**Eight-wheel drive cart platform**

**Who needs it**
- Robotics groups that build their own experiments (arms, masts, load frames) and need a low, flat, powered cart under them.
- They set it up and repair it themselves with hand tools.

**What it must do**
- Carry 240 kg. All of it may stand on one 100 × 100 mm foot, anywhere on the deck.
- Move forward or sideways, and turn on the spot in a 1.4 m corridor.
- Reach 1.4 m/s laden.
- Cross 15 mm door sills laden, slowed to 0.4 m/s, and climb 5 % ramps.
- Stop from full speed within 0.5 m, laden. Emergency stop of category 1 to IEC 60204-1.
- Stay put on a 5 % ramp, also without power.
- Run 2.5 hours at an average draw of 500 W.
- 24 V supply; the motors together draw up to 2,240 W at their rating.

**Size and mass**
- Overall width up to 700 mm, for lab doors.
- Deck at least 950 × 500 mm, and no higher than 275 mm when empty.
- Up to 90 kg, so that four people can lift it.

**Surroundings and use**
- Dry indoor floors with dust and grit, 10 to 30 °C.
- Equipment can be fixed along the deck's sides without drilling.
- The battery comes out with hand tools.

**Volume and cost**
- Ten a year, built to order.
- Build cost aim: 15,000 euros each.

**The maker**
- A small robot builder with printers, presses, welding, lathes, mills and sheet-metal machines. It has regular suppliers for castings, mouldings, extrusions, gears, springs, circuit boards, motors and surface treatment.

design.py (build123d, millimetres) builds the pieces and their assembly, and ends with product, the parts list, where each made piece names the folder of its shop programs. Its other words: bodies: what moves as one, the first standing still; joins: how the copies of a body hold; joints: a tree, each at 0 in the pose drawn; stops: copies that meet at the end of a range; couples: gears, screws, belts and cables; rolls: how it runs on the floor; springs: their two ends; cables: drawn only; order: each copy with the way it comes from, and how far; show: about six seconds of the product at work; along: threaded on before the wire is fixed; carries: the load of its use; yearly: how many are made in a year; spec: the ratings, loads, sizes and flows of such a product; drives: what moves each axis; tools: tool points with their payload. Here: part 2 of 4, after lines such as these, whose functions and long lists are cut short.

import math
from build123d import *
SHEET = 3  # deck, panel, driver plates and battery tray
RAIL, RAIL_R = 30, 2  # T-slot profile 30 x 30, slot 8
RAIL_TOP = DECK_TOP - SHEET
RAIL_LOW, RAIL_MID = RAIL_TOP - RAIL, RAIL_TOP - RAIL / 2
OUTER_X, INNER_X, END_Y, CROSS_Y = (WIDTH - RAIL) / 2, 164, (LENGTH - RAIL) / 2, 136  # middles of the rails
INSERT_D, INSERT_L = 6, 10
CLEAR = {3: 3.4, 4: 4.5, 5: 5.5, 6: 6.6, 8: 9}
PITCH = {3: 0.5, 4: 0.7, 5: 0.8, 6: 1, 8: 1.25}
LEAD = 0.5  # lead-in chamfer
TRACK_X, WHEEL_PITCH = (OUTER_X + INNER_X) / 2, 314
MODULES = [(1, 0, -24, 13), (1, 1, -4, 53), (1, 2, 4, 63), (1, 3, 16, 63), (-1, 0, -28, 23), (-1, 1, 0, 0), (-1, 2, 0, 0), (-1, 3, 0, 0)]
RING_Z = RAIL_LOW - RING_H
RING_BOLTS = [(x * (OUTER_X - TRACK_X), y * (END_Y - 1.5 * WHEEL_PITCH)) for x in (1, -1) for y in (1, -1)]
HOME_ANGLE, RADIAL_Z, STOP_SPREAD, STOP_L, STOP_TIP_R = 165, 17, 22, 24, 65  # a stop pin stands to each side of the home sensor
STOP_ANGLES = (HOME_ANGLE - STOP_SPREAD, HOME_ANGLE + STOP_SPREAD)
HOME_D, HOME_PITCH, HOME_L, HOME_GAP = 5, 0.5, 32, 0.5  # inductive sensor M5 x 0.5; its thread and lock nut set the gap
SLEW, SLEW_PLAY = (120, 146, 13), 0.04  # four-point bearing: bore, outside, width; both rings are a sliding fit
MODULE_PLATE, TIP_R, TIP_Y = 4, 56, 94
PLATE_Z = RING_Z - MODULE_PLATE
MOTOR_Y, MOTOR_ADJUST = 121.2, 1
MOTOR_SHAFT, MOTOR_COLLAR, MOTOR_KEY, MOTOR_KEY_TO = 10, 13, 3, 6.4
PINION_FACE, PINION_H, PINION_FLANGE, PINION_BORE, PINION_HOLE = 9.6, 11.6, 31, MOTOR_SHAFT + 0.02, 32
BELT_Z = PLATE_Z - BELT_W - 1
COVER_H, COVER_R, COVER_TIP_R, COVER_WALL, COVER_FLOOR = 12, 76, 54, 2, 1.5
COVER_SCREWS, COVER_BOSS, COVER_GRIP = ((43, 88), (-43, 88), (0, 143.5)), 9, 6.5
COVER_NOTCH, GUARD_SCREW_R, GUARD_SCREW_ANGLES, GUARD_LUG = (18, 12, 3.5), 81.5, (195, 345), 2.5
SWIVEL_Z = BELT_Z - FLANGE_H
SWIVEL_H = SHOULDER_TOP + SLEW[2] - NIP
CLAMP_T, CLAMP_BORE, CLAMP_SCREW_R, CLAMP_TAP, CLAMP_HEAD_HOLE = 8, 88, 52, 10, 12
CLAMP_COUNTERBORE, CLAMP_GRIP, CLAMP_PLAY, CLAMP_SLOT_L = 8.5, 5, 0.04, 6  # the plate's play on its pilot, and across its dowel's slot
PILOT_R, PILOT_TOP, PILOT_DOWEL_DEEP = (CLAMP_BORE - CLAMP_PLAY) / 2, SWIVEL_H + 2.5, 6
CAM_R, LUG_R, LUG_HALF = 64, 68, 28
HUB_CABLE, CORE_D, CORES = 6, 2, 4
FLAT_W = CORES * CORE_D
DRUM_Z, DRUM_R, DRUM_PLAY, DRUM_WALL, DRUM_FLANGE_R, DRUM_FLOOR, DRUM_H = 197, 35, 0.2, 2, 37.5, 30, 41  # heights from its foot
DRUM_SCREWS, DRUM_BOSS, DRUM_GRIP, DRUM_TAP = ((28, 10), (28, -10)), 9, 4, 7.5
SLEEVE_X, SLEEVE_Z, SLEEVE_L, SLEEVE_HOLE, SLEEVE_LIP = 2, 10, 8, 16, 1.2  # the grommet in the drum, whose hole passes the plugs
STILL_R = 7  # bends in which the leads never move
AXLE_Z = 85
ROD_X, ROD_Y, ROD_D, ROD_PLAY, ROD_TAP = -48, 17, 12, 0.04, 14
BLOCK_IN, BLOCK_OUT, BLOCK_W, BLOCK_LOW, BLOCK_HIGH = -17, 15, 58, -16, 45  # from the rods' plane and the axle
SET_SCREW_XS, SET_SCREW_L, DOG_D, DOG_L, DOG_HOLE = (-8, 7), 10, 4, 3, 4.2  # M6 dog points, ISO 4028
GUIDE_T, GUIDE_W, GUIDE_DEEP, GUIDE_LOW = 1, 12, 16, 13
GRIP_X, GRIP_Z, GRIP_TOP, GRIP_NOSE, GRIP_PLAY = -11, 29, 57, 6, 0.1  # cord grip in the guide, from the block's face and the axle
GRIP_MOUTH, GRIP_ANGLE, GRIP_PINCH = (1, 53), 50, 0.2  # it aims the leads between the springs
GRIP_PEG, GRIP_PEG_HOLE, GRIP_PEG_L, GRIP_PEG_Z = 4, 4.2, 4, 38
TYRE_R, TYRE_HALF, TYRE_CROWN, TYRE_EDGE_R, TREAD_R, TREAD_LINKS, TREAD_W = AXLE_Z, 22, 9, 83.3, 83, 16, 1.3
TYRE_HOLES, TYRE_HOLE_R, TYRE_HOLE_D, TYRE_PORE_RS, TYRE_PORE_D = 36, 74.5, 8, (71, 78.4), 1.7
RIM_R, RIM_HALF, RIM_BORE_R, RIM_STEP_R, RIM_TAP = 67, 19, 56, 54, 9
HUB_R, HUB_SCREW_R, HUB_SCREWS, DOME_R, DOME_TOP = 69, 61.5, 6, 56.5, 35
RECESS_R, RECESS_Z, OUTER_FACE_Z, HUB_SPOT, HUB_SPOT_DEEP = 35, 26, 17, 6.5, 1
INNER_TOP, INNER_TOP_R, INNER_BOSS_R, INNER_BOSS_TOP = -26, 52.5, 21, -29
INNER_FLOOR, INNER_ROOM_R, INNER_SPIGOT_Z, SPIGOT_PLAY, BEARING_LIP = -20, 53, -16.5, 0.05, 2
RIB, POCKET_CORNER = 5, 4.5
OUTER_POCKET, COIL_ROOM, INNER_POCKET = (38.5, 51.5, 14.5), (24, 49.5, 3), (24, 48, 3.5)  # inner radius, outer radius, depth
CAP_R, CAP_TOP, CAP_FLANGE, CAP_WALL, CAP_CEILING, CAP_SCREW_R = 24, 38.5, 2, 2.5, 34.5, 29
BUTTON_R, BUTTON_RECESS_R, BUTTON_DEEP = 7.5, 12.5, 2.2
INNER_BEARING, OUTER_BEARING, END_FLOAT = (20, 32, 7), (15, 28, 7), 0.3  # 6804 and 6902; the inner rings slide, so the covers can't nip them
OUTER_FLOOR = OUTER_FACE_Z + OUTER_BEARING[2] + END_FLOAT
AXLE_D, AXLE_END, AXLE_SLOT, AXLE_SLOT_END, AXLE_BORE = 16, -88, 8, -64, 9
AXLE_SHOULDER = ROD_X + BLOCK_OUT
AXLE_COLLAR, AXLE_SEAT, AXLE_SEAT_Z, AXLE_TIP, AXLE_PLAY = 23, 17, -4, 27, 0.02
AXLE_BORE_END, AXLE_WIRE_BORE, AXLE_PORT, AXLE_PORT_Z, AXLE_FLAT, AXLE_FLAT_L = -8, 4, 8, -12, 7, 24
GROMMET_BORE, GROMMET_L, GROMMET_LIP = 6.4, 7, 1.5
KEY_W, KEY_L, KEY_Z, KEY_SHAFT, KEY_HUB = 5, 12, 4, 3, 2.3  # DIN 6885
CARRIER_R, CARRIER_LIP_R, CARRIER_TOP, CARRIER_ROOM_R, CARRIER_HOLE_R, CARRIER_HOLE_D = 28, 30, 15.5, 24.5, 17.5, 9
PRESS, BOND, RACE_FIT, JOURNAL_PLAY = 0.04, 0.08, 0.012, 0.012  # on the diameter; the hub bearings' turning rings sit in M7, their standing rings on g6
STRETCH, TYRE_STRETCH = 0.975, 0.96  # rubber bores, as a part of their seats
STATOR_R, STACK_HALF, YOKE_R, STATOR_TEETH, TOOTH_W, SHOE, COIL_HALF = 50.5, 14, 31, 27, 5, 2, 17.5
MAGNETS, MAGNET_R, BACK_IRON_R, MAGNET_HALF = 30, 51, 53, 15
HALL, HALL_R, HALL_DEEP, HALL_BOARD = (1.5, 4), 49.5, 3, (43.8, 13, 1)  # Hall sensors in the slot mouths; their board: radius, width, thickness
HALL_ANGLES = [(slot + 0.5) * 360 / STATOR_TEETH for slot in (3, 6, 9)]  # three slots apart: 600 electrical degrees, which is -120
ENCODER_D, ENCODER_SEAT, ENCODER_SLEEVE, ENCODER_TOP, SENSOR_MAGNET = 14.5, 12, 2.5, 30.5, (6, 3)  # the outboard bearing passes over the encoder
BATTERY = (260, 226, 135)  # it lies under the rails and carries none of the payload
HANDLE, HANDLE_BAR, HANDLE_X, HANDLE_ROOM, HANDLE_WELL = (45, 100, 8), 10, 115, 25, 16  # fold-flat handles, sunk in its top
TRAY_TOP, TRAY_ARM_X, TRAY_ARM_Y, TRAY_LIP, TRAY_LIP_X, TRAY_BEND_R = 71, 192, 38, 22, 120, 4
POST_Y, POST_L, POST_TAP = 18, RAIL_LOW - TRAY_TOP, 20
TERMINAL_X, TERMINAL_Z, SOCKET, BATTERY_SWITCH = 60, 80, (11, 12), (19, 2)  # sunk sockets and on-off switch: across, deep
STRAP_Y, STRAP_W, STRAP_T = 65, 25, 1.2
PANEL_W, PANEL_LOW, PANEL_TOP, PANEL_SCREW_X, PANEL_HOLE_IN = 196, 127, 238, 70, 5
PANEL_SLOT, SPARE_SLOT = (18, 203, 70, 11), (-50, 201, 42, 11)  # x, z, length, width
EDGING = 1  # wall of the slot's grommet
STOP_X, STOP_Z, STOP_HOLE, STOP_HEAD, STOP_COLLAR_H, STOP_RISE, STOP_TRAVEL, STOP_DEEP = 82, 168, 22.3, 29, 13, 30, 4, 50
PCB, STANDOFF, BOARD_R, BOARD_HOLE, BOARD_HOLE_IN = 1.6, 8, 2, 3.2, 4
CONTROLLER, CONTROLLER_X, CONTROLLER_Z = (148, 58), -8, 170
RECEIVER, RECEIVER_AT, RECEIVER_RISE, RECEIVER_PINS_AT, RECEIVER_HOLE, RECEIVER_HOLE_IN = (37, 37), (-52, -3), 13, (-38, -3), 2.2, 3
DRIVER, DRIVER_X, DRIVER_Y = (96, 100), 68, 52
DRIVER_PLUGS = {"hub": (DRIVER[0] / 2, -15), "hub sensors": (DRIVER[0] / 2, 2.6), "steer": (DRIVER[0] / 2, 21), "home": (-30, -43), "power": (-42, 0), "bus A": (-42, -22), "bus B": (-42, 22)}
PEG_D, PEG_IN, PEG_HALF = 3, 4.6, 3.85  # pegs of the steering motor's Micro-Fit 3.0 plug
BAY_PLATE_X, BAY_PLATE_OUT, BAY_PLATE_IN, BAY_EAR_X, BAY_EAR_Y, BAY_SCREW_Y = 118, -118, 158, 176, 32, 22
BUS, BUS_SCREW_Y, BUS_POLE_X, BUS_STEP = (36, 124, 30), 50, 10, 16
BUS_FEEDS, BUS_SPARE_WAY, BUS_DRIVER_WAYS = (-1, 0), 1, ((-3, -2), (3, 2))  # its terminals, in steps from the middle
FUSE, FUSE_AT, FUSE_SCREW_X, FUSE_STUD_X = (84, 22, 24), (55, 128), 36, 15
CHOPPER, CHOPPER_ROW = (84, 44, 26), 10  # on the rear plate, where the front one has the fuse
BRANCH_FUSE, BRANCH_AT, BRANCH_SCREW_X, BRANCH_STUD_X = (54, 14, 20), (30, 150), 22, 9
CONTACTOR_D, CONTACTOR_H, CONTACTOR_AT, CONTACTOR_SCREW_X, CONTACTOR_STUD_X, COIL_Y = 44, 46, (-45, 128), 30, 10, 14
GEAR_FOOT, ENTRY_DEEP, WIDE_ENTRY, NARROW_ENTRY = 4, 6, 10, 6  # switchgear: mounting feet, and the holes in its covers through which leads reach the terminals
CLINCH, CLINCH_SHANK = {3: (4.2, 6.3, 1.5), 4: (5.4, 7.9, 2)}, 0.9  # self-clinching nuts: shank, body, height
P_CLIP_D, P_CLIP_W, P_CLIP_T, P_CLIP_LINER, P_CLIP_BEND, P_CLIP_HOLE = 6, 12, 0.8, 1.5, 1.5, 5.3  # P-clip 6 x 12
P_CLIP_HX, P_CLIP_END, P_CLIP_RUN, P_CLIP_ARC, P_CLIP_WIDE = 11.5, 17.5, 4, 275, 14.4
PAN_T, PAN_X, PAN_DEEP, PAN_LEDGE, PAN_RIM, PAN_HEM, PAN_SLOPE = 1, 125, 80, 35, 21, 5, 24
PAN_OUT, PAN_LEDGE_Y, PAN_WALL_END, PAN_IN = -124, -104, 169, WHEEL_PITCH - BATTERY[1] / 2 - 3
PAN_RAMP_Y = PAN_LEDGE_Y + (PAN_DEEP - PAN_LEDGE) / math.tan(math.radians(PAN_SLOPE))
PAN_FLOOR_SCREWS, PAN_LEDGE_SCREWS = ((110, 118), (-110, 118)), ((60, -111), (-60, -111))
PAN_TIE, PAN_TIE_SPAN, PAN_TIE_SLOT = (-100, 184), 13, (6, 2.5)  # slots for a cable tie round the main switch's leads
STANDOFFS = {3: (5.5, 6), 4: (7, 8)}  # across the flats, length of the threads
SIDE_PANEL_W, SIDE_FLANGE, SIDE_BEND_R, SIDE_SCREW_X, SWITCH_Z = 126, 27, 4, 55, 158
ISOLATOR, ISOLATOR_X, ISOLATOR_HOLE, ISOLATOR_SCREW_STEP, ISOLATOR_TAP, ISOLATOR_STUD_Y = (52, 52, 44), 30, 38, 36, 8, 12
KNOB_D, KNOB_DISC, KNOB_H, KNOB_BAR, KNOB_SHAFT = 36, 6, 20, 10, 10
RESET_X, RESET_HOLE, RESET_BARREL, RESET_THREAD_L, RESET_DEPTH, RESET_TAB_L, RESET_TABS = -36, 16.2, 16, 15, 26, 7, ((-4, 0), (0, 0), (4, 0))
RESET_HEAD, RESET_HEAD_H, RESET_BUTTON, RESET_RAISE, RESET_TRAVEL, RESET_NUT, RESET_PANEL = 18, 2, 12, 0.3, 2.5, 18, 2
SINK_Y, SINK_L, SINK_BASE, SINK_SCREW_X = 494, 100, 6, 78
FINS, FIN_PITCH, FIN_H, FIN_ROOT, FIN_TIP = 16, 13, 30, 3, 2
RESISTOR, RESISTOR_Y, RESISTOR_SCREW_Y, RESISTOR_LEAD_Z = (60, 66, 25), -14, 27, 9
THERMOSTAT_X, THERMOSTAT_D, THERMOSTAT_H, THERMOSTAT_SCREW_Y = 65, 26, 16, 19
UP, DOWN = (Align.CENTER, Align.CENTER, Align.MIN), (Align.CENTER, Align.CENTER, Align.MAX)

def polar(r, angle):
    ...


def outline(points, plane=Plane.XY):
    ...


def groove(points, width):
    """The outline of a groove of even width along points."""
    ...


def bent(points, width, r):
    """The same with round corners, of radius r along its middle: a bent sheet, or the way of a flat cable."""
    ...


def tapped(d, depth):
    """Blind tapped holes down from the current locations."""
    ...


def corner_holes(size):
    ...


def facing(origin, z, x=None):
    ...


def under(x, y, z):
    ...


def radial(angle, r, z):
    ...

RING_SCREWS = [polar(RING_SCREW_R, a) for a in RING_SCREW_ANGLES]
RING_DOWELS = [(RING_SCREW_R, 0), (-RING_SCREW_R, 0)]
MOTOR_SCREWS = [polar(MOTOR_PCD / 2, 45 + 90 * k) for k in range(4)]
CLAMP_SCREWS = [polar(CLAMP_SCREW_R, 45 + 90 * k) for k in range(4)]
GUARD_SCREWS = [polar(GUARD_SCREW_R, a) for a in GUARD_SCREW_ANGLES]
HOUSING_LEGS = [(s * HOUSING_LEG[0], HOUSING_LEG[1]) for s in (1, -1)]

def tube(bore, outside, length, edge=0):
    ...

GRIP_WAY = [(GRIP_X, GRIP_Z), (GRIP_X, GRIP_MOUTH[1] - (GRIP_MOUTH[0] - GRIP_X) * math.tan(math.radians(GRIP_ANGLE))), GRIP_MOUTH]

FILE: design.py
def make_cord_grip():
    """Lies between block and guide, on a peg; the flat cable is pressed into its bent slit from the side."""
    half, back = GUIDE_W / 2 - GUIDE_T - GRIP_PLAY, GUIDE_T - GUIDE_DEEP
    (x, z), slope = GRIP_MOUTH, math.tan(math.radians(GRIP_ANGLE))
    side = [(back, GRIP_Z), (0, GRIP_Z), (0, BLOCK_HIGH + GRIP_PLAY), (GRIP_NOSE, BLOCK_HIGH + GRIP_PLAY), (GRIP_NOSE, z - (GRIP_NOSE - x) / slope), (x - (GRIP_TOP - z) * slope, GRIP_TOP), (back, GRIP_TOP)]
    with BuildPart() as grip:
        extrude(outline(side, Plane.XZ), amount=half, both=True)
        chamfer(grip.edges().filter_by(Axis.Z).group_by(Axis.X)[0], GUIDE_T)
        way = [*GRIP_WAY[:2], (x + 1, z + slope)]
        extrude(outline(bent(way, CORE_D - GRIP_PINCH, STILL_R), Plane.XZ.offset(FLAT_W / 2)), amount=GUIDE_W, dir=(0, 1, 0), mode=Mode.SUBTRACT)
        with Locations(facing((0, 0, GRIP_PEG_Z), (1, 0, 0))):
            Cylinder(GRIP_PEG / 2, GRIP_PEG_L, align=UP)
        chamfer(grip.edges().filter_by(GeomType.CIRCLE).sort_by(Axis.X)[-1], LEAD)
    return grip.part


# ---- Hub motor
def make_tyre():
    link = [[(-10.5, 9.5), (-9.5, 9.5), (-5.5, 15), (5.5, 15), (9.5, 9.5), (10.5, 9.5)], [(-6.5, 4), (-3, 9.8), (3, 9.8), (6.5, 4)]]  # round the tyre, across it
    waist = [[(-6.5, 9.55), (6.5, 9.55)], [(-7.5, 3.8), (7.5, 3.8)]]
    sipes = [[(s, 14), (s + 2, 21.5)] for s in (-6, -3, 0, 3)]
    half = [(TYRE_STRETCH * RIM_R, RIM_HALF), (HUB_R + 0.2, RIM_HALF), (HUB_R + 0.2, TYRE_HALF), (TYRE_EDGE_R, TYRE_HALF, 3.5), (TYRE_R, TYRE_CROWN, 40)]
    with BuildPart() as pattern:
        for grooves, width, floor, turn in ((link, TREAD_W, TREAD_R, 0), (waist, TREAD_W, TREAD_R, 0.5), (sipes, 0.9, TREAD_R - 0.4, 0.5)):
            angle = turn * 360 / TREAD_LINKS
            plane = Plane((*polar(floor, angle), 0), x_dir=(*polar(1, angle + 90), 0), z_dir=(*polar(1, angle), 0))
            for path in grooves:
                for side in (1, -1):
                    extrude(outline(groove([(s, side * z) for s, z in path], width), plane), amount=4, dir=plane.z_dir)
    with BuildPart() as tyre:
        revolve(outline(half + [(r, -z, *e) for r, z, *e in half[::-1]], Plane.XZ), Axis.Z)
        with BuildSketch():
            with PolarLocations(TYRE_HOLE_R, TYRE_HOLES):
                Circle(TYRE_HOLE_D / 2)
            for r in TYRE_PORE_RS:
                with PolarLocations(r, TYRE_HOLES, start_angle=180 / TYRE_HOLES):
                    Circle(TYRE_PORE_D / 2)
        extrude(amount=TYRE_HALF, both=True, mode=Mode.SUBTRACT)
        with PolarLocations(0, TREAD_LINKS):
            add(pattern.part, mode=Mode.SUBTRACT)
    return tyre.part


HUB_SCREW_PLACES = [polar(HUB_SCREW_R, 360 / HUB_SCREWS * k) for k in range(HUB_SCREWS)]
CAP_SCREW_PLACES = [polar(CAP_SCREW_R, 120 * k) for k in range(3)]


def make_rim():
    with BuildPart() as rim:
        revolve(outline([(RIM_BORE_R, -RIM_HALF, -LEAD), (RIM_R, -RIM_HALF, -LEAD), (RIM_R, RIM_HALF, -LEAD), (RIM_STEP_R, RIM_HALF, -LEAD), (RIM_STEP_R, MAGNET_HALF), (RIM_BORE_R, MAGNET_HALF)], Plane.XZ), Axis.Z)
        with Locations(*[(x, y, RIM_HALF) for x, y in HUB_SCREW_PLACES], *[under(x, y, -RIM_HALF) for x, y in HUB_SCREW_PLACES]):
            tapped(3, RIM_TAP)
    return rim.part


def rib_pocket(inner, outer, stock=0):
    """One of the pockets between a cover's ribs, on +x."""
    angle, rib = 180 / HUB_SCREWS, RIB / 2 + stock
    with BuildSketch() as pocket:
        Circle(outer - stock)
        Circle(inner + stock, mode=Mode.SUBTRACT)
        with Locations((rib / math.sin(math.radians(angle)), 0)):
            Polygon((0, 0), polar(2 * outer, -angle), polar(2 * outer, angle), align=None, mode=Mode.INTERSECT)
        fillet(pocket.vertices(), max(POCKET_CORNER - stock, 0.5))
    return pocket.sketch


def cut_rib_pockets(sizes, z, way):
    for k in range(HUB_SCREWS):
        extrude(Location((0, 0, z), (0, 0, (k + 0.5) * 360 / HUB_SCREWS)) * rib_pocket(*sizes[:2]), amount=sizes[2], dir=(0, 0, way), mode=Mode.SUBTRACT)


def make_outer_cover():
    seat, floor, spigot = (OUTER_BEARING[1] - RACE_FIT) / 2, OUTER_FLOOR, RIM_STEP_R - SPIGOT_PLAY
    with BuildPart() as cover:
        revolve(outline([(seat - BEARING_LIP, RECESS_Z), (RECESS_R, RECESS_Z), (RECESS_R, DOME_TOP, 1.5), (DOME_R, DOME_TOP, 3.5), (DOME_R, TYRE_HALF, 1), (HUB_R, TYRE_HALF, -LEAD), (HUB_R, RIM_HALF),
                         (spigot, RIM_HALF), (spigot, OUTER_FACE_Z, -LEAD), (seat, OUTER_FACE_Z, -LEAD), (seat, floor), (seat - BEARING_LIP, floor)], Plane.XZ), Axis.Z)
        cut_rib_pockets(OUTER_POCKET, OUTER_FACE_Z, 1)
        with BuildSketch(Plane.XY.offset(OUTER_FACE_Z)):
            Circle(COIL_ROOM[1])
            Circle(COIL_ROOM[0], mode=Mode.SUBTRACT)
        extrude(amount=COIL_ROOM[2], mode=Mode.SUBTRACT)
        with Locations(*[(x, y, TYRE_HALF) for x, y in HUB_SCREW_PLACES]):
            CounterBoreHole(CLEAR[3] / 2, HUB_SPOT / 2, HUB_SPOT_DEEP)
        with Locations(*CAP_SCREW_PLACES):
            Hole(3 / 2)
    return cover.part


def make_inner_cover():
    seat, floor, spigot = (INNER_BEARING[1] - RACE_FIT) / 2, INNER_FLOOR - INNER_BEARING[2], RIM_BORE_R - SPIGOT_PLAY
    with BuildPart() as cover:
        revolve(outline([(seat - BEARING_LIP, INNER_BOSS_TOP), (INNER_BOSS_R, INNER_BOSS_TOP, 1), (INNER_BOSS_R, INNER_TOP), (INNER_TOP_R, INNER_TOP, 3), (DOME_R, -TYRE_HALF, 1), (HUB_R, -TYRE_HALF, -LEAD),
                         (HUB_R, -RIM_HALF), (spigot, -RIM_HALF), (spigot, INNER_SPIGOT_Z, -LEAD), (INNER_ROOM_R, INNER_SPIGOT_Z), (INNER_ROOM_R, INNER_FLOOR), (seat, INNER_FLOOR, -LEAD), (seat, floor),
                         (seat - BEARING_LIP, floor)], Plane.XZ), Axis.Z)
        cut_rib_pockets(INNER_POCKET, INNER_FLOOR, -1)
        with Locations(*HUB_SCREW_PLACES):
            Hole(CLEAR[3] / 2)
    return cover.part


def make_encoder_cap():
    top, low, boss = RECESS_Z + CAP_FLANGE, CAP_TOP - BUTTON_DEEP, SENSOR_MAGNET[0] / 2 + 0.1
    with BuildPart() as cap:
        revolve(outline([(CAP_R - CAP_WALL, RECESS_Z), (RECESS_R - 0.25, RECESS_Z, -LEAD), (RECESS_R - 0.25, top), (CAP_R, top, 1), (CAP_R, CAP_TOP, 3), (BUTTON_RECESS_R, CAP_TOP, 1.5),
                         (BUTTON_RECESS_R - BUTTON_DEEP, low, 1), (BUTTON_R, low, 0.5), (BUTTON_R, CAP_TOP - 0.5, 1), (0, CAP_TOP - 0.5), (0, CAP_CEILING), (boss, CAP_CEILING), (boss, CAP_CEILING - 2.5),
                         (boss + 2, CAP_CEILING - 2.5), (boss + 2, CAP_CEILING), (CAP_R - CAP_WALL, CAP_CEILING, 1)], Plane.XZ), Axis.Z)
        with Locations(*CAP_SCREW_PLACES):
            Hole(CLEAR[3] / 2)
    return cap.part


# diameter, from, to
AXLE_SEATS = [(INNER_BEARING[0] - JOURNAL_PLAY, AXLE_SHOULDER, INNER_FLOOR), (AXLE_SEAT + PRESS, AXLE_SEAT_Z, OUTER_FACE_Z), (OUTER_BEARING[0] - JOURNAL_PLAY, OUTER_FACE_Z, AXLE_TIP - ENCODER_SLEEVE)]
AXLE_STEPS = [(AXLE_D - AXLE_PLAY, AXLE_END, AXLE_SHOULDER), AXLE_SEATS[0], (AXLE_COLLAR, INNER_FLOOR, AXLE_SEAT_Z), *AXLE_SEATS[1:], (ENCODER_SEAT, AXLE_TIP - ENCODER_SLEEVE, AXLE_TIP)]


def axle_profile(stock=0):
    """With stock left on the seats for grinding."""
    points, sizes = [], [0, *[d for d, _, _ in AXLE_STEPS], 0]
    for (d, start, end), before, after in zip(AXLE_STEPS, sizes, sizes[2:]):
        extra = stock if (d, start, end) in AXLE_SEATS else 0
        points += [(d / 2 + extra, z, -0.3 - extra) if d > beside else (d / 2 + extra, z) for z, beside in ((start, before), (end, after))]
    return points


def make_axle():
    """Hollow; +y is up. The cable comes in through the slot at the inboard end and out through the port."""
    with BuildPart() as axle:
        revolve(outline([(AXLE_BORE / 2, AXLE_END), *axle_profile(), (AXLE_WIRE_BORE / 2, AXLE_TIP), (AXLE_WIRE_BORE / 2, AXLE_BORE_END + 1.5), (AXLE_BORE / 2, AXLE_BORE_END)], Plane.XZ), Axis.Z)
        with BuildSketch(Plane.XZ):
            with Locations((0, AXLE_END)):
                SlotOverall(2 * (AXLE_SLOT_END - AXLE_END), AXLE_SLOT, rotation=90)
            with Locations((0, AXLE_PORT_Z)):
                Circle(AXLE_PORT / 2)
        extrude(amount=-AXLE_COLLAR, mode=Mode.SUBTRACT)
        with BuildSketch(Plane.XZ.offset(KEY_SHAFT - AXLE_SEAT / 2)):
            with Locations((0, KEY_Z)):
                SlotOverall(KEY_L, KEY_W, rotation=90)
        extrude(amount=-KEY_W, mode=Mode.SUBTRACT)
        with Locations((0, -AXLE_FLAT, ROD_X)):
            Box(AXLE_D, AXLE_D, AXLE_FLAT_L, align=(Align.CENTER, Align.MAX, Align.CENTER), mode=Mode.SUBTRACT)  # for the set screws
        with Locations(*[facing((0, 0, ROD_X + x), (0, -1, 0)) for x in SET_SCREW_XS]):
            Cylinder(DOG_HOLE / 2, AXLE_D, align=UP, mode=Mode.SUBTRACT)  # their dogs take the motor's torque
    return axle.part


def make_swivel_grommet():
    """A slit rubber sleeve that the drum's hole squeezes round the flat cable, under z = 0, with a lip over it."""
    r, lip = SLEEVE_HOLE / STRETCH / 2, SLEEVE_LIP
    with BuildPart() as sleeve:
        revolve(outline([(0, -SLEEVE_L), (r, -SLEEVE_L, -LEAD), (r, 0), (r + lip, 0), (r + lip, lip, LEAD), (0, lip)], Plane.XZ), Axis.Z)
        with BuildSketch():
            SlotOverall(FLAT_W, CORE_D)
        extrude(amount=SLEEVE_L, both=True, mode=Mode.SUBTRACT)
    return sleeve.part


def make_port_grommet():
    """A slit rubber sleeve that is squeezed into the axle's port, under z = 0, with a lip over it."""
    r, lip = AXLE_PORT / STRETCH / 2, GROMMET_LIP
    with BuildPart() as grommet:
        revolve(outline([(GROMMET_BORE / 2, -GROMMET_L), (r, -GROMMET_L, -0.3), (r, 0), (r + lip, 0), (r + lip, lip, 0.6), (GROMMET_BORE / 2, lip)], Plane.XZ), Axis.Z)
    return grommet.part


def make_key():
    with BuildPart() as key:
        with BuildSketch():
            SlotOverall(KEY_L, KEY_W)
        extrude(amount=KEY_W)
    return key.part


CARRIER_HOLES = [polar(CARRIER_HOLE_R, 60 * k) for k in range(6)]


def make_stator_carrier():
    seat = CARRIER_R - BOND / 2
    with BuildPart() as carrier:
        revolve(outline([(AXLE_SEAT / 2, AXLE_SEAT_Z, -LEAD), (CARRIER_ROOM_R, AXLE_SEAT_Z), (CARRIER_ROOM_R, -STACK_HALF), (seat, -STACK_HALF, -LEAD), (seat, STACK_HALF), (CARRIER_LIP_R, STACK_HALF),
                         (CARRIER_LIP_R, CARRIER_TOP, -LEAD), (AXLE_SEAT / 2, CARRIER_TOP)], Plane.XZ), Axis.Z)
        with Locations(*CARRIER_HOLES):
            Hole(CARRIER_HOLE_D / 2)
        Box(KEY_W, AXLE_SEAT / 2 + KEY_HUB, 4 * CARRIER_TOP, align=(Align.CENTER, Align.MIN, Align.CENTER), mode=Mode.SUBTRACT)
    return carrier.part


HALL_PLACES = [Location((*polar(HALL_R, a), HALL_DEEP - STACK_HALF), (0, 0, a)) for a in HALL_ANGLES]


def make_stator_core():
    with BuildPart() as core:
        with BuildSketch():
            Circle(STATOR_R)
            Circle(STATOR_R - SHOE, mode=Mode.SUBTRACT)
            with PolarLocations(STATOR_R, STATOR_TEETH, start_angle=180 / STATOR_TEETH):
                Rectangle(3 * SHOE, 2, mode=Mode.SUBTRACT)  # slot mouths
            with PolarLocations((STATOR_R + YOKE_R - SHOE) / 2, STATOR_TEETH):
                Rectangle(STATOR_R - YOKE_R, TOOTH_W)
            Circle(YOKE_R)
            Circle(CARRIER_R, mode=Mode.SUBTRACT)
        extrude(amount=STACK_HALF, both=True)
        chamfer(core.edges().filter_by(GeomType.CIRCLE).group_by(SortBy.RADIUS)[0], LEAD)
        with Locations(*HALL_PLACES):
            Box(2 * SHOE, HALL[1] + 0.2, HALL_DEEP, align=DOWN, mode=Mode.SUBTRACT)
    return core.part


def make_stator_windings():
    inner, outer, taper = YOKE_R + 1, STATOR_R - SHOE - 1, math.tan(math.pi / STATOR_TEETH)
    with BuildPart() as coil:
        extrude(outline([(inner, 0.2 - inner * taper), (outer, 0.2 - outer * taper), (outer, outer * taper - 0.2), (inner, inner * taper - 0.2)]), amount=COIL_HALF, both=True)
        chamfer(coil.edges().filter_by(Plane.XY).filter_by(Axis.Y, reverse=True), 2)
        Box(2 * STATOR_R, TOOTH_W, 2 * STACK_HALF, mode=Mode.SUBTRACT)
    with BuildPart() as windings:
        with PolarLocations(0, STATOR_TEETH):
            add(coil.part)
        with Locations((0, 0, -STACK_HALF)):
            Cylinder(inner + 0.5, 2.5, align=DOWN)  # phase links
            Cylinder(inner - 3, 2.5, align=DOWN, mode=Mode.SUBTRACT)
    return windings.part


def make_hall_board():
    """It also takes the leads of the thermistor that lies in the windings."""
    r, width, thick = HALL_BOARD
    with BuildPart() as board:
        with BuildSketch(Plane.XY.offset(-COIL_HALF)):
            SlotArc(CenterArc((0, 0), r, HALL_ANGLES[0] - 3, HALL_ANGLES[2] - HALL_ANGLES[0] + 6), width)
        extrude(amount=-thick)
        with Locations(*HALL_PLACES):
            Box(*HALL, COIL_HALF - STACK_HALF + HALL_DEEP, align=DOWN)  # sensors and their legs
    return board.part


def make_magnet_ring():
    with BuildPart() as ring:
        with BuildSketch():
            Circle(BACK_IRON_R)
            with PolarLocations(MAGNET_R, MAGNETS):
                Rectangle(8, 0.8, mode=Mode.SUBTRACT)
            Circle(MAGNET_R, mode=Mode.SUBTRACT)
        with BuildSketch():
            Circle(RIM_BORE_R - BOND / 2)
            Circle(BACK_IRON_R, mode=Mode.SUBTRACT)
        extrude(amount=MAGNET_HALF, both=True)
        chamfer(ring.edges().filter_by(GeomType.CIRCLE).group_by(SortBy.RADIUS)[-1], LEAD)
    return ring.part


def make_encoder():
    with BuildPart() as encoder:
        with Locations((0, 0, ENCODER_TOP)):
            Cylinder(ENCODER_D / 2, ENCODER_TOP - AXLE_TIP + ENCODER_SLEEVE, align=DOWN)
        with Locations((0, 0, AXLE_TIP)):
            Cylinder((ENCODER_SEAT + BOND) / 2, ENCODER_SLEEVE, align=DOWN, mode=Mode.SUBTRACT)
    return encoder.part


# ---- Battery and electronics
TRAY_HALF = BATTERY[1] / 2 + 1.5
POSTS = [(x * INNER_X, y * POST_Y) for x in (1, -1) for y in (1, -1)]


def tray_plan(lip_reach, lip_corner=()):
    """The tray from above, with its lips reaching to y = lip_reach."""
    x, root = BATTERY[0] / 2, TRAY_HALF - TRAY_BEND_R
    quarter = [(TRAY_ARM_X, TRAY_ARM_Y, 6), (x, TRAY_ARM_Y, 8), (x, root - 2, 3), (TRAY_LIP_X, root - 2), (TRAY_LIP_X, lip_reach, *lip_corner)]
    half = quarter + [(-a, b, *r) for a, b, *r in quarter[::-1]]
    with BuildSketch() as plan:
        add(outline(half + [(-a, -b, *r) for a, b, *r in half]))
        with Locations(*POSTS):
            Circle(CLEAR[8] / 2, mode=Mode.SUBTRACT)
    return plan.sketch


def make_battery_tray():
    side = [(TRAY_HALF, 0, TRAY_BEND_R), (TRAY_HALF, TRAY_LIP), (TRAY_HALF + SHEET, TRAY_LIP), (TRAY_HALF + SHEET, -SHEET, TRAY_BEND_R + SHEET)]
    with BuildPart() as tray:
        extrude(outline(side + [(-y, z, *r) for y, z, *r in side[::-1]], Plane.YZ), amount=TRAY_ARM_X, both=True)
        extrude(tray_plan(2 * TRAY_HALF), amount=2 * TRAY_LIP, both=True, mode=Mode.INTERSECT)
    return tray.part


def make_battery():
    reach, wide, thick = HANDLE
    bow = [(0, wide / 2), (-reach, wide / 2, HANDLE_BAR + 4), (-reach, -wide / 2, HANDLE_BAR + 4), (0, -wide / 2)]
    inside = [(0, HANDLE_BAR - wide / 2), (HANDLE_BAR - reach, HANDLE_BAR - wide / 2, 4), (HANDLE_BAR - reach, wide / 2 - HANDLE_BAR, 4), (0, wide / 2 - HANDLE_BAR)]
    with BuildPart() as battery:
        Box(*BATTERY, align=UP)
        fillet(battery.edges(), 5)
        for x, (d, deep) in ((TERMINAL_X, SOCKET), (0, BATTERY_SWITCH), (-TERMINAL_X, SOCKET)):
            with Locations(facing((x, -BATTERY[1] / 2, TERMINAL_Z), (0, -1, 0))):
                Cylinder(d / 2, deep, align=DOWN, mode=Mode.SUBTRACT)
        for angle in (0, 180):  # two bail handles, folded into their wells and in one with the case
            hinge = Rot(Z=angle) * Pos(HANDLE_X, 0, BATTERY[2])
            with Locations(hinge):
                Box(reach + HANDLE_ROOM, wide + 2, HANDLE_WELL, align=(Align.MAX, Align.CENTER, Align.MAX), mode=Mode.SUBTRACT)
            extrude(hinge * outline(bow + inside), amount=thick, dir=(0, 0, -1))
    return battery.part


def make_strap():
    x, top = BATTERY[0] / 2, BATTERY[2]
    with BuildPart() as strap:
        for t, mode in ((STRAP_T, Mode.ADD), (0, Mode.SUBTRACT)):
            low = (t,) if t else ()
            extrude(outline([(-x - t, -SHEET - t, *low), (x + t, -SHEET - t, *low), (x + t, top + t, 5 + t), (-x - t, top + t, 5 + t)], Plane.XZ), amount=STRAP_W / 2, both=True, mode=mode)
    return strap.part


CONTROLLER_HOLES = [(CONTROLLER_X + x, CONTROLLER_Z + y) for x, y in corner_holes(CONTROLLER)]


def panel_blank():
    """x across the cart, y the height over the floor."""
    with BuildSketch() as blank:
        with Locations((0, (PANEL_LOW + PANEL_TOP) / 2)):
            RectangleRounded(PANEL_W, PANEL_TOP - PANEL_LOW, 3)
        for slot in (PANEL_SLOT, SPARE_SLOT):
            with Locations(slot[:2]):
                SlotOverall(*slot[2:], mode=Mode.SUBTRACT)
        with Locations((STOP_X, STOP_Z)):
            Circle(STOP_HOLE / 2, mode=Mode.SUBTRACT)
        for s in (1, -1):
            with Locations((s * PANEL_SCREW_X, RAIL_MID)):
                Circle(CLEAR[5] / 2, mode=Mode.SUBTRACT)
            with Locations((s * (PANEL_W / 2 - PANEL_HOLE_IN), PANEL_LOW + PANEL_HOLE_IN)):
                Circle(CLEAR[3] / 2, mode=Mode.SUBTRACT)
        with Locations(*CONTROLLER_HOLES):
            Circle(CLINCH[3][0] / 2, mode=Mode.SUBTRACT)
    return blank.sketch


def make_panel():
    with BuildPart() as panel:
        extrude(panel_blank(), amount=SHEET)
    return panel.part


def make_panel_grommet():
    """Lines the panel's slot; its lip lies behind the panel, under z = 0."""
    length, width = PANEL_SLOT[2:]
    with BuildPart() as grommet:
        for grown, depth in ((width / STRETCH - width, SHEET + EDGING), (2 * GROMMET_LIP, -GROMMET_LIP)):
            with BuildSketch():
                SlotOverall(length + grown, width + grown)
                SlotOverall(length - 2 * EDGING, width - 2 * EDGING, mode=Mode.SUBTRACT)
            extrude(amount=depth)
    return grommet.part


BAY_SCREWS = [(x * INNER_X, y * BAY_SCREW_Y) for x in (1, -1) for y in (1, -1)]
DRIVER_HOLES = [(x * DRIVER_X + u, y * DRIVER_Y + v) for x in (1, -1) for y in (1, -1) for u, v in corner_holes(DRIVER)]
BUS_HOLES = [(0, BUS_SCREW_Y), (0, -BUS_SCREW_Y)]
FUSE_FEET = [(FUSE_SCREW_X, 0), (-FUSE_SCREW_X, 0)]
GEAR_HOLES = [(x + s * reach, y) for (x, y), reach in ((FUSE_AT, FUSE_SCREW_X), (BRANCH_AT, BRANCH_SCREW_X), (CONTACTOR_AT, CONTACTOR_SCREW_X)) for s in (1, -1)]
ISOLATOR_SCREWS = [(x * ISOLATOR_SCREW_STEP / 2, y * ISOLATOR_SCREW_STEP / 2) for x in (1, -1) for y in (1, -1)]
PAN_WALL_EDGE = [(PAN_RAMP_Y + 3 * PAN_T, PAN_T - PAN_DEEP), (PAN_RAMP_Y - 5 * PAN_T, PAN_T - PAN_DEEP), (PAN_LEDGE_Y, -PAN_LEDGE - PAN_T), (PAN_OUT, -PAN_LEDGE - PAN_T)]  # beside the ramp

def driver_plate_blank():
    """+y points to the battery."""
    x = BAY_PLATE_X
    side = [(x, BAY_PLATE_OUT, 6), (x, -BAY_EAR_Y, 6), (BAY_EAR_X, -BAY_EAR_Y, 6), (BAY_EAR_X, BAY_EAR_Y, 6), (x, BAY_EAR_Y, 6), (x, BAY_PLATE_IN, 6)]
    with BuildSketch() as blank:
        add(outline(side + [(-a, b, r) for a, b, r in side[::-1]]))
        with Locations(*BAY_SCREWS):
            Circle(CLEAR[5] / 2, mode=Mode.SUBTRACT)
        with GridLocations(2 * DRIVER_X, 2 * DRIVER_Y, 2, 2):
            RectangleRounded(DRIVER[0] - 30, DRIVER[1] - 30, 8, mode=Mode.SUBTRACT)  # air to the drivers' backs
        for places, d in ((DRIVER_HOLES, 3), ([*BUS_HOLES, *GEAR_HOLES, *PAN_FLOOR_SCREWS, *PAN_LEDGE_SCREWS], 4)):
            with Locations(*places):
                Circle(CLINCH[d][0] / 2, mode=Mode.SUBTRACT)
    return blank.sketch


def make_driver_plate():
    with BuildPart() as plate:
        extrude(driver_plate_blank(), amount=SHEET)
    return plate.part


def tie_slots():
    with BuildSketch() as slots:
        with Locations(PAN_TIE), GridLocations(0, PAN_TIE_SPAN, 1, 2):
            SlotOverall(*PAN_TIE_SLOT)
    return slots.sketch


def make_bay_pan():
    """Shuts a bay from below: a floor that runs to the battery, a ramp toward the cart's end, and two walls. Cables and air pass over its hemmed rims."""
    t = PAN_T
    floor, ledge, rim, wall = -PAN_DEEP - t / 2, -PAN_LEDGE - t / 2, -PAN_RIM - t / 2, PAN_X - t / 2  # middles of the sheet
    length = [(PAN_IN, floor), (PAN_RAMP_Y, floor), (PAN_LEDGE_Y, ledge), (PAN_OUT + t / 2, ledge), (PAN_OUT + t / 2, ledge + 3 * t), (PAN_OUT + 2 * t + PAN_HEM, ledge + 3 * t)]
    across = [(wall - 3 * t, floor), (wall, floor), (wall, rim), (wall - 3 * t, rim), (wall - 3 * t, rim - 1.5 * t - PAN_HEM)]
    with BuildPart() as pan:
        extrude(outline(bent(across, t, 1.5 * t), Plane.XZ), amount=PAN_IN, both=True)
        extrude(outline([(PAN_WALL_END, 0), (PAN_WALL_END, floor - t), (PAN_WALL_EDGE[0][0], floor - t), *PAN_WALL_EDGE, (PAN_OUT, 0)], Plane.YZ), amount=PAN_X, both=True, mode=Mode.INTERSECT)
        mirror(about=Plane.YZ)
        extrude(outline(bent(length, t, 1.5 * t), Plane.YZ), amount=PAN_X - 3 * t, both=True)
        with Locations(*PAN_FLOOR_SCREWS, *PAN_LEDGE_SCREWS):
            Hole(CLEAR[4] / 2)
        extrude(tie_slots(), amount=2 * floor, mode=Mode.SUBTRACT)
    return pan.part


def side_panel_blank(top):
    """In the flat, up to the height top; x along the cart, y the height over the floor."""
    with BuildSketch() as blank:
        add(outline([(s * SIDE_PANEL_W / 2, y, 3) for s, y in ((1, PANEL_LOW), (1, top), (-1, top), (-1, PANEL_LOW))]))
        for places, d in (([(ISOLATOR_X, SWITCH_Z)], ISOLATOR_HOLE), ([(ISOLATOR_X + x, SWITCH_Z + y) for x, y in ISOLATOR_SCREWS], CLEAR[4]), ([(RESET_X, SWITCH_Z)], RESET_HOLE)):
            with Locations(*places):
                Circle(d / 2, mode=Mode.SUBTRACT)
    return blank.sketch


def make_side_panel():
    """Its outer face is z = 0; its flange lies under the rail."""
    middle = RAIL_LOW - SHEET / 2
    with BuildPart() as panel:
        extrude(outline(bent([(PANEL_LOW, -SHEET / 2), (middle, -SHEET / 2), (middle, SIDE_FLANGE)], SHEET, SIDE_BEND_R + SHEET / 2), Plane.YZ), amount=SIDE_PANEL_W / 2, both=True)
        fillet(panel.edges().filter_by(Axis.Y).group_by(Axis.Z)[-1], 3)
        extrude(side_panel_blank(RAIL_TOP), amount=SIDE_FLANGE, both=True, mode=Mode.INTERSECT)
        with Locations(*[facing((s * SIDE_SCREW_X, RAIL_LOW, RAIL / 2), (0, 1, 0)) for s in (1, -1)]):
            Hole(CLEAR[5] / 2, SHEET)
    return panel.part


def make_isolator_body():
    """Screwed behind the panel, whose outer face is z = 0; its terminals are under the cover at its back."""
    with BuildPart() as body:
        with BuildSketch(Plane.XY.offset(-SHEET)):
            RectangleRounded(*ISOLATOR[:2], 4)
        extrude(amount=-ISOLATOR[2])
        Cylinder(ISOLATOR_HOLE / 2 - 0.25, SHEET, align=DOWN)
        Hole(KNOB_SHAFT / 2 + 0.05, KNOB_SHAFT)
        with Locations(*[(x, y, -SHEET) for x, y in ISOLATOR_SCREWS]):
            Cylinder(4 / 2, ISOLATOR_TAP, align=DOWN, mode=Mode.SUBTRACT)
        with Locations(*[(0, s * ISOLATOR_STUD_Y, -SHEET - ISOLATOR[2]) for s in (1, -1)]):
            Cylinder(WIDE_ENTRY / 2, ENTRY_DEEP, align=UP, mode=Mode.SUBTRACT)
    return body.part


def make_isolator_knob():
    with BuildPart() as knob:
        with BuildSketch():
            SlotOverall(KNOB_D - 2, KNOB_BAR, rotation=90)
        extrude(amount=KNOB_H)
        fillet(knob.edges().group_by(Axis.Z)[-1], 2)
        Cylinder(KNOB_D / 2, KNOB_DISC, align=UP)
        Cylinder(KNOB_SHAFT / 2, KNOB_SHAFT - 1, align=DOWN)
    return knob.part


def make_reset_body():
    with BuildPart() as body:
        with Locations((0, 0, RESET_HEAD_H / 2)):
            Cylinder(RESET_HEAD / 2, RESET_HEAD_H)
        chamfer(body.edges().sort_by(Axis.Z)[-1], 0.8)
        with Locations((0, 0, -RESET_THREAD_L / 2)):
            Cylinder(RESET_BARREL / 2, RESET_THREAD_L)
        with Locations((0, 0, -RESET_DEPTH / 2)):
            Cylinder(RESET_BARREL / 2 - 1, RESET_DEPTH)  # plastic switch block
        with Locations(*[(x, y, -RESET_DEPTH - RESET_TAB_L / 2) for x, y in RESET_TABS]):
            Box(0.5, 2.8, RESET_TAB_L)
        with Locations(*[Location((x, y, -RESET_DEPTH - RESET_TAB_L + 2), (0, 90, 0)) for x, y in RESET_TABS]):
            Cylinder(0.6, 1, mode=Mode.SUBTRACT)
        with Locations((0, 0, RESET_HEAD_H - 2.6 - RESET_TRAVEL)):
            Cylinder(RESET_BUTTON / 2 + 0.1, 9, align=UP, mode=Mode.SUBTRACT)
    return body.part


def make_reset_button():
    with BuildPart() as button:
        with Locations((0, 0, RESET_HEAD_H - 2.5)):
            Cylinder(RESET_BUTTON / 2, 2.5 + RESET_RAISE, align=UP)
        fillet(button.edges().sort_by(Axis.Z)[-1], 0.25)
    return button.part


def make_reset_nut():
    with BuildPart() as nut:
        with BuildSketch(Plane.XY.offset(-RESET_PANEL)):
            RegularPolygon(RESET_NUT / 2, 6, major_radius=False)
            Circle(RESET_BARREL / 2 + 0.04, mode=Mode.SUBTRACT)
        extrude(amount=-3)
    return nut.part


def bare_board(size, pegs=()):
    with BuildPart() as board:
        with BuildSketch():
            RectangleRounded(*size, BOARD_R)
            with Locations(*corner_holes(size)):
                Circle(BOARD_HOLE / 2, mode=Mode.SUBTRACT)
            for peg in pegs:
                with Locations(peg):
                    Circle(PEG_D / 2, mode=Mode.SUBTRACT)
        extrude(amount=PCB)
    return board.part


def make_controller_board():
    return bare_board(CONTROLLER)


def make_driver_board():
    return bare_board(DRIVER, [(DRIVER_PLUGS["steer"][0] - PEG_IN, DRIVER_PLUGS["steer"][1] + s * PEG_HALF) for s in (1, -1)])


def make_receiver():
    """Stands on its pin header; the origin is on the controller's face."""
    with BuildPart() as receiver:
        with BuildSketch(Plane.XY.offset(RECEIVER_RISE)):
            with Locations(RECEIVER_AT):
                RectangleRounded(*RECEIVER, 1.5)
                with GridLocations(RECEIVER[0] - 2 * RECEIVER_HOLE_IN, RECEIVER[1] - 2 * RECEIVER_HOLE_IN, 2, 2):
                    Circle(RECEIVER_HOLE / 2, mode=Mode.SUBTRACT)
        extrude(amount=PCB)
        with Locations(RECEIVER_PINS_AT):
            Box(5, 12.7, RECEIVER_RISE, align=UP)
        with Locations((RECEIVER_AT[0], RECEIVER_AT[1] + 7, RECEIVER_RISE + PCB)):
            Box(11, 11, 1.5, align=UP)
    return receiver.part


def make_receiver_shield():
    with BuildPart() as shield:
        with Locations((RECEIVER_AT[0] + 1, RECEIVER_AT[1] - 7, RECEIVER_RISE + PCB)):
            Box(19, 13, 2.5, align=UP)
    return shield.part


def make_stop_body():
    with BuildPart() as body:
        revolve(outline([(0, -SHEET - 10), (11, -SHEET - 10), (11, 0), (14.8, 0), (14.8, STOP_COLLAR_H, 1), (13.1, STOP_COLLAR_H), (13.1, 4), (0, 4)], Plane.XZ), Axis.Z)
    return body.part


def make_stop_head():
    r, top = STOP_HEAD / 2, STOP_RISE
    with BuildPart() as head:
        revolve(outline([(0, 4 + STOP_TRAVEL), (13, 4 + STOP_TRAVEL), (13, top - 11), (r, top - 11, 0.8), (r, top - 1, 2), (11, top), (10.5, top - 0.5), (10, top), (6.5, top), (6, top - 0.5), (5.5, top), (0, top)], Plane.XZ), Axis.Z)
    return head.part


def make_stop_nut():
    return tube(22, 29, 6, LEAD)


def make_stop_adapter():
    with BuildPart() as adapter:
        Box(30, 38, 18, align=DOWN)
        fillet(adapter.edges().filter_by(Axis.Z), 2)
    return adapter.part


def make_stop_contacts():
    deep = STOP_DEEP - SHEET - 28
    with BuildPart() as contacts:
        with GridLocations(15, 0, 2, 1):
            Box(14.5, 42, deep, align=DOWN)
        chamfer(contacts.edges().filter_by(Axis.X).group_by(Axis.Z)[0], 3)
        with Locations((0, 0, -deep)), GridLocations(15, 28, 2, 2):
            Cylinder(3.2, 2, align=UP, mode=Mode.SUBTRACT)  # terminal screws
        with Locations((0, 0, -deep / 2)), GridLocations(29.5, 28, 2, 2):
            Box(3, 8, 5, mode=Mode.SUBTRACT)  # windows beside the terminals
        Box(4, 30, deep / 2, align=DOWN)
    return contacts.part


def switchgear(size, screws, entries):
    """An insulating body with two screw holes, in one with its snap-on cover; entries: x, y and diameter of the holes over its terminals."""
    with BuildPart() as gear:
        with BuildSketch():
            RectangleRounded(*size[:2], 3)
        extrude(amount=size[2])
        with Locations(*screws):
            Hole(CLEAR[4] / 2)
            with Locations((0, 0, GEAR_FOOT)):
                Cylinder(4.5, size[2], align=UP, mode=Mode.SUBTRACT)
        for x, y, d in entries:
            with Locations((x, y, size[2])):
                Cylinder(d / 2, ENTRY_DEEP, align=DOWN, mode=Mode.SUBTRACT)
    return gear.part


def make_distribution_block():
    return switchgear(BUS, BUS_HOLES, [(s * BUS_POLE_X, -k * BUS_STEP, WIDE_ENTRY if k in BUS_FEEDS else NARROW_ENTRY) for s in (1, -1) for k in range(-3, 4)])


def make_fuse_holder():
    return switchgear(FUSE, FUSE_FEET, [(s * FUSE_STUD_X, 0, WIDE_ENTRY) for s in (1, -1)])


def make_branch_fuse_holder():
    return switchgear(BRANCH_FUSE, [(BRANCH_SCREW_X, 0), (-BRANCH_SCREW_X, 0)], [(s * BRANCH_STUD_X, 0, NARROW_ENTRY) for s in (1, -1)])


def make_brake_chopper():
    return switchgear(CHOPPER, FUSE_FEET, [(x * FUSE_STUD_X, y * CHOPPER_ROW, NARROW_ENTRY) for x in (1, -1) for y in (1, -1)])


def sink_section():
    """The base's face lies on y = 0."""
    half, tip = ((FINS - 1) * FIN_PITCH + FIN_ROOT) / 2, -SINK_BASE - FIN_H
    fins = [(FIN_PITCH * (k - (FINS - 1) / 2) + side * width / 2, y, r) for k in range(FINS)
            for side, width, y, r in ((-1, FIN_ROOT, -SINK_BASE, 0.5), (-1, FIN_TIP, tip, 0.9), (1, FIN_TIP, tip, 0.9), (1, FIN_ROOT, -SINK_BASE, 0.5))]
    return outline([(half, 0, 0.5), (-half, 0, 0.5), *fins[1:-1]])


SINK_SCREWS = [(s * SINK_SCREW_X, END_Y - SINK_Y) for s in (1, -1)]
SINK_THREADS = [(x, RESISTOR_Y + s * reach) for x, reach in ((0, RESISTOR_SCREW_Y), (THERMOSTAT_X, THERMOSTAT_SCREW_Y)) for s in (1, -1)]


def make_heat_sink():
    """A length of finned profile; -z points to the cart's rear. All its holes lie between fins."""
    with BuildPart() as sink:
        extrude(sink_section(), amount=SINK_L / 2, both=True)
        for places, d in ((SINK_SCREWS, CLEAR[5]), (SINK_THREADS, 4)):
            with Locations(*[facing((x, 0, -y), (0, 1, 0)) for x, y in places]):
                Hole(d / 2, SINK_BASE)
    return sink.part


def side_entries(half):
    """Where the leads go into both sides of a body on the heat sink."""
    return [radial(angle, half, RESISTOR_LEAD_Z) for angle in (0, 180)]


def make_braking_resistor():
    with BuildPart() as resistor:
        add(switchgear(RESISTOR, [(0, RESISTOR_SCREW_Y), (0, -RESISTOR_SCREW_Y)], []))
        with Locations(*side_entries(RESISTOR[0] / 2)):
            Hole(NARROW_ENTRY / 2, ENTRY_DEEP)
    return resistor.part


def make_thermostat():
    with BuildPart() as thermostat:
        with BuildSketch():
            SlotCenterToCenter(2 * THERMOSTAT_SCREW_Y, 12, rotation=90)
            with GridLocations(0, 2 * THERMOSTAT_SCREW_Y, 1, 2):
                Circle(CLEAR[4] / 2, mode=Mode.SUBTRACT)
        extrude(amount=GEAR_FOOT)
        Cylinder(THERMOSTAT_D / 2, THERMOSTAT_H, align=UP)
        with Locations(*side_entries(THERMOSTAT_D / 2)):
            Hole(NARROW_ENTRY / 2, ENTRY_DEEP)
    return thermostat.part


def make_contactor():
    with BuildPart() as contactor:
        with BuildSketch():
            SlotCenterToCenter(2 * CONTACTOR_SCREW_X, 14)
            with GridLocations(2 * CONTACTOR_SCREW_X, 0, 2, 1):
                Circle(CLEAR[4] / 2, mode=Mode.SUBTRACT)
        extrude(amount=GEAR_FOOT)
        Cylinder(CONTACTOR_D / 2, CONTACTOR_H, align=UP)
        for x, y, d in ((CONTACTOR_STUD_X, 0, WIDE_ENTRY), (-CONTACTOR_STUD_X, 0, WIDE_ENTRY), (0, COIL_Y, NARROW_ENTRY)):  # main terminals; coil and mirror contact
            with Locations((x, y, CONTACTOR_H)):
                Cylinder(d / 2, ENTRY_DEEP, align=DOWN, mode=Mode.SUBTRACT)
    return contactor.part


# ---- Standard parts
def screw(d, length, head_d, head_h, key, crown):
    """crown: the head's top edge, as a corner of outline(); key: across the hexagon's flats, or 0 for a cross recess."""
    with BuildPart() as part:
        revolve(outline([(0, -length), (d / 2, -length, -0.1 * d), (d / 2, 0), (head_d / 2, 0), (head_d / 2, head_h, crown), (0, head_h)], Plane.XZ), Axis.Z)
        with BuildSketch(Plane.XY.offset(head_h)):
            if key:
                RegularPolygon(key / 2, 6, major_radius=False)
            else:
                Rectangle(d, 0.7)
                Rectangle(0.7, d)
        extrude(amount=-0.55 * head_h, mode=Mode.SUBTRACT)
    return part.part


def make_button_screw(d, length):
    head_d, head_h, key = {4: (7.6, 2.2, 2.5), 5: (9.5, 2.75, 3), 6: (10.5, 3.3, 4), 8: (14, 4.4, 5)}[d]
    return screw(d, length, head_d, head_h, key, 0.85 * head_h)


def make_cap_screw(d, length):
    head_d, key = {3: (5.5, 2.5), 4: (7, 3), 5: (8.5, 4)}[d]
    return screw(d, length, head_d, d, key, -0.1 * d)


def make_pan_screw(length):
    return screw(3, length, 5.6, 2.4, 0, 1.2)


def make_set_screw(d, length):
    with BuildPart() as part:
        revolve(outline([(0, -length), (d / 2, -length, -0.1 * d), (d / 2, 0), (0, 0)], Plane.XZ), Axis.Z)
        with BuildSketch():
            RegularPolygon(d / 4, 6, major_radius=False)
        extrude(amount=-d / 2, mode=Mode.SUBTRACT)
    return part.part


def make_dog_screw():
    with BuildPart() as part:
        add(make_set_screw(6, SET_SCREW_L - DOG_L))
        with Locations((0, 0, -SET_SCREW_L)):
            Cylinder(DOG_D / 2, DOG_L, align=UP)
    return part.part


def make_clinch_nut(d):
    shank, body, height = CLINCH[d]
    with BuildPart() as nut:
        Cylinder(body / 2, height, align=UP)
        Cylinder(shank / 2, CLINCH_SHANK, align=DOWN)
        Hole(d / 2)
    return nut.part


def make_p_clip_band():
    r, b = P_CLIP_D / 2 + P_CLIP_LINER + P_CLIP_T / 2, P_CLIP_BEND + P_CLIP_T / 2  # to the middle of the band: the loop, the upper leg's bend
    zl, zu = r + P_CLIP_T / 2, 1.5 * P_CLIP_T + 0.2
    fall = math.asin((zl - zu - b) / (r + b))
    xb = (r + b) * math.cos(fall)
    deg = math.degrees(fall)
    with BuildPart() as band:
        with BuildLine(Plane.XZ) as path:
            Line((P_CLIP_END, P_CLIP_T / 2), (0, P_CLIP_T / 2))
            CenterArc((0, zl), r, -90, -270 - deg)
            CenterArc((xb, zu + b), b, 180 - deg, 90 + deg)
            Line((xb, zu), (P_CLIP_END, zu))
        with BuildSketch(Plane(origin=(P_CLIP_END, 0, P_CLIP_T / 2), x_dir=(0, 1, 0), z_dir=(-1, 0, 0))):
            Rectangle(P_CLIP_W, P_CLIP_T)
        sweep(path=path.line)
        with Locations((P_CLIP_HX, 0)):
            Cylinder(P_CLIP_HOLE / 2, 10, mode=Mode.SUBTRACT)
        fillet(band.edges().filter_by(Axis.Z).group_by(Axis.X)[-1], 0.4 * P_CLIP_W)  # the legs' rounded ends
    return band.part


def make_p_clip_liner():
    r = P_CLIP_D / 2 + P_CLIP_LINER  # the band's inside
    zl = r + P_CLIP_T
    with BuildPart() as liner:
        with BuildSketch(Plane.YZ) as channel:  # a channel that grips the band's edges
            with Locations((0, (P_CLIP_T + P_CLIP_LINER - 0.8) / 2)):
                Rectangle(P_CLIP_WIDE, P_CLIP_T + P_CLIP_LINER + 0.8)
            with Locations((0, P_CLIP_T / 2)):
                Rectangle(P_CLIP_W + 0.1, P_CLIP_T + 0.1, mode=Mode.SUBTRACT)
            with Locations((0, -0.5)):
                Rectangle(P_CLIP_W - 4, 1.2, mode=Mode.SUBTRACT)
        extrude(amount=P_CLIP_RUN)
        revolve(channel.sketch, axis=Axis((0, 0, zl), (0, 1, 0)), revolution_arc=P_CLIP_ARC)
        split(bisect_by=Plane.XY)  # the screw presses the lips flat on the face below
    return liner.part


def make_pin(d, length):
    with BuildPart() as pin:
        Cylinder(d / 2, length, align=UP)
        chamfer(pin.edges().filter_by(GeomType.CIRCLE), min(0.1 * d, 0.1 * length))
    return pin.part


def make_insert():
    with BuildPart() as insert:
        Cylinder(INSERT_D / 2, INSERT_L, align=DOWN)
        Hole(5 / 2)
    return insert.part


def make_standoff(d, length):
    (across, stud), undercut = STANDOFFS[d], 1.5 * PITCH[d]
    with BuildPart() as standoff:
        Cylinder(0.59 * across, length, align=UP)
        chamfer(standoff.edges().filter_by(GeomType.CIRCLE), 0.08 * across)
        with BuildSketch():
            RegularPolygon(across / 2, 6, major_radius=False, rotation=30)
        extrude(amount=length, mode=Mode.INTERSECT)
        with Locations((0, 0, length)):
            Cylinder(d / 2, stud, align=DOWN, mode=Mode.SUBTRACT)
        Cylinder(d / 2 - 0.65 * PITCH[d], undercut, align=DOWN)
        with Locations((0, 0, -undercut)):
            Cylinder(d / 2, stud - undercut, align=DOWN)
        chamfer(standoff.edges().group_by(Axis.Z)[0], 0.6 * PITCH[d])
    return standoff.part


def make_inner_race(size):
    bore, outside, width = size
    lip = (bore + 0.32 * (outside - bore)) / 2
    with BuildPart() as race:
        revolve(outline([(bore / 2, 0, -0.3), (lip, 0), (lip, width), (bore / 2, width, -0.3)], Plane.XZ), Axis.Z)
    return race.part


def make_outer_race(size):
    # one solid with the balls and the two seals, which lie below the faces
    bore, outside, width = size
    inner, lip = (bore + 0.32 * (outside - bore)) / 2 + 0.05, (outside - 0.34 * (outside - bore)) / 2
    with BuildPart() as race:
        revolve(outline([(inner, 0.5), (lip, 0.5), (lip, 0), (outside / 2, 0, -0.3), (outside / 2, width, -0.3), (lip, width), (lip, width - 0.5), (inner, width - 0.5)], Plane.XZ), Axis.Z)
    return race.part


# ---- Where the copies stand
X, Y, Z = Vector(1, 0, 0), Vector(0, 1, 0), Vector(0, 0, 1)
SIGNS = [(1, -1), (1, 1), (-1, 1), (-1, -1)]
COUNT = len(MODULES)


def module_frames(side, row, steer, spin):
    """side: +x outboard; tip: +y to the steering motor; swivel: steered; hub: z along the axle, y up; wheel: turned."""
    at = Pos(side * TRACK_X, (row - 1.5) * WHEEL_PITCH)
    frames = {"side": at * Rot(Z=90 - 90 * side), "tip": at * Rot(Z=180 * (row % 2))}
    frames["motor"] = Pos((frames["tip"] * Pos(0, MOTOR_Y, RING_Z)).position) * Rot(Z=90 - 90 * side)
    frames["swivel"] = frames["side"] * Rot(Z=steer)
    frames["hub"] = frames["swivel"] * facing((0, 0, AXLE_Z), X, Y)
    frames["wheel"] = frames["hub"] * Rot(Z=spin)
    y = math.copysign(WHEEL_PITCH, row - 1.5) + (2 * (row % 2) - 1) * DRIVER_Y
    frames["driver"] = facing((side * DRIVER_X, y, RAIL_LOW - SHEET - STANDOFF), -Z, X * side)
    return frames


FRAMES = [module_frames(*m) for m in MODULES]
HERE = [Location()]

# piece: the body that carries it, its frame, its places in that frame
MODULE = {
    "Swivel ring": ("frame", "side", [Pos(Z=RING_Z)]),
    "Swivel bearing outer race": ("frame", "side", [Pos(Z=RING_Z)]),
    "Ring dowel": ("frame", "side", [Pos(x, y, PLATE_Z) for x, y in RING_DOWELS]),
    "Stop pin": ("frame", "side", [radial(a, STOP_TIP_R, RING_Z + RADIAL_Z) for a in STOP_ANGLES]),
    "Home sensor": ("frame", "side", [radial(HOME_ANGLE, CAM_R + HOME_GAP, RING_Z + RADIAL_Z)]),
    "Module plate": ("frame", "tip", [Pos(Z=PLATE_Z)]),
    "Plate screw": ("frame", "tip", [under(x, y, PLATE_Z) for x, y in RING_SCREWS]),
    "Module bolt": ("frame", "tip", [under(x, y, PLATE_Z) for x, y in RING_BOLTS]),
    "Steering motor": ("frame", "motor", HERE),
    "Motor screw": ("frame", "motor", [under(x, y, -MODULE_PLATE) for x, y in MOTOR_SCREWS]),
    "Belt": ("frame", "tip", [Pos(Z=BELT_Z)]),
    "Belt cover": ("frame", "tip", [Pos(Z=PLATE_Z - COVER_H)]),
    "Belt cover screw": ("frame", "tip", [under(x, y, PLATE_Z - COVER_GRIP) for x, y in COVER_SCREWS]),
    "Pulley guard": ("frame", "tip", [Pos(Z=PLATE_Z - COVER_H)]),
    "Guard screw": ("frame", "tip", [under(x, y, PLATE_Z - GUARD_LUG) for x, y in GUARD_SCREWS]),
    "Cable housing": ("frame", "tip", [Pos(Z=RAIL_LOW)]),
    "Housing screw": ("frame", "tip", [Pos(x, y, RAIL_LOW + DRUM_GRIP) for x, y in HOUSING_LEGS]),
    "Driver board": ("frame", "driver", HERE),
    "Driver standoff": ("frame", "driver", [Pos(x, y, -STANDOFF) for x, y in corner_holes(DRIVER)]),
    "Driver clinch nut": ("frame", "driver", [under(x, y, -STANDOFF - SHEET) for x, y in corner_holes(DRIVER)]),
    "Driver screw": ("frame", "driver", [Pos(x, y, PCB) for x, y in corner_holes(DRIVER)]),
    "Steering shaft": ("pinion", "tip", [Pos(0, MOTOR_Y, RING_Z)]),
    "Pinion": ("pinion", "tip", [Pos(0, MOTOR_Y, BELT_Z)]),
    "Pinion set screw": ("pinion", "tip", [facing((0, MOTOR_Y + MOTOR_KEY_TO - 0.2 + 4, BELT_Z + PINION_FACE / 2), Y)]),
    "Swivel": ("swivel", "swivel", [Pos(Z=SWIVEL_Z)]),
    "Swivel bearing inner race": ("swivel", "swivel", [Pos(Z=RING_Z)]),
    "Clamp plate": ("swivel", "swivel", [Pos(Z=RING_Z + SLEW[2])]),
    "Clamp screw": ("swivel", "swivel", [Pos(x, y, RING_Z + SLEW[2] + CLAMP_GRIP) for x, y in CLAMP_SCREWS]),
    "Clamp dowel": ("swivel", "swivel", [Pos(CLAMP_SCREW_R, 0, SWIVEL_Z + SWIVEL_H - PILOT_DOWEL_DEEP)]),
    "Cable drum": ("swivel", "swivel", [Pos(Z=DRUM_Z)]),
    "Drum screw": ("swivel", "swivel", [Pos(x, y, DRUM_Z + DRUM_GRIP) for x, y in DRUM_SCREWS]),
    "Swivel grommet": ("swivel", "swivel", [facing((SLEEVE_X, 0, DRUM_Z + SLEEVE_Z), -X, Y)]),
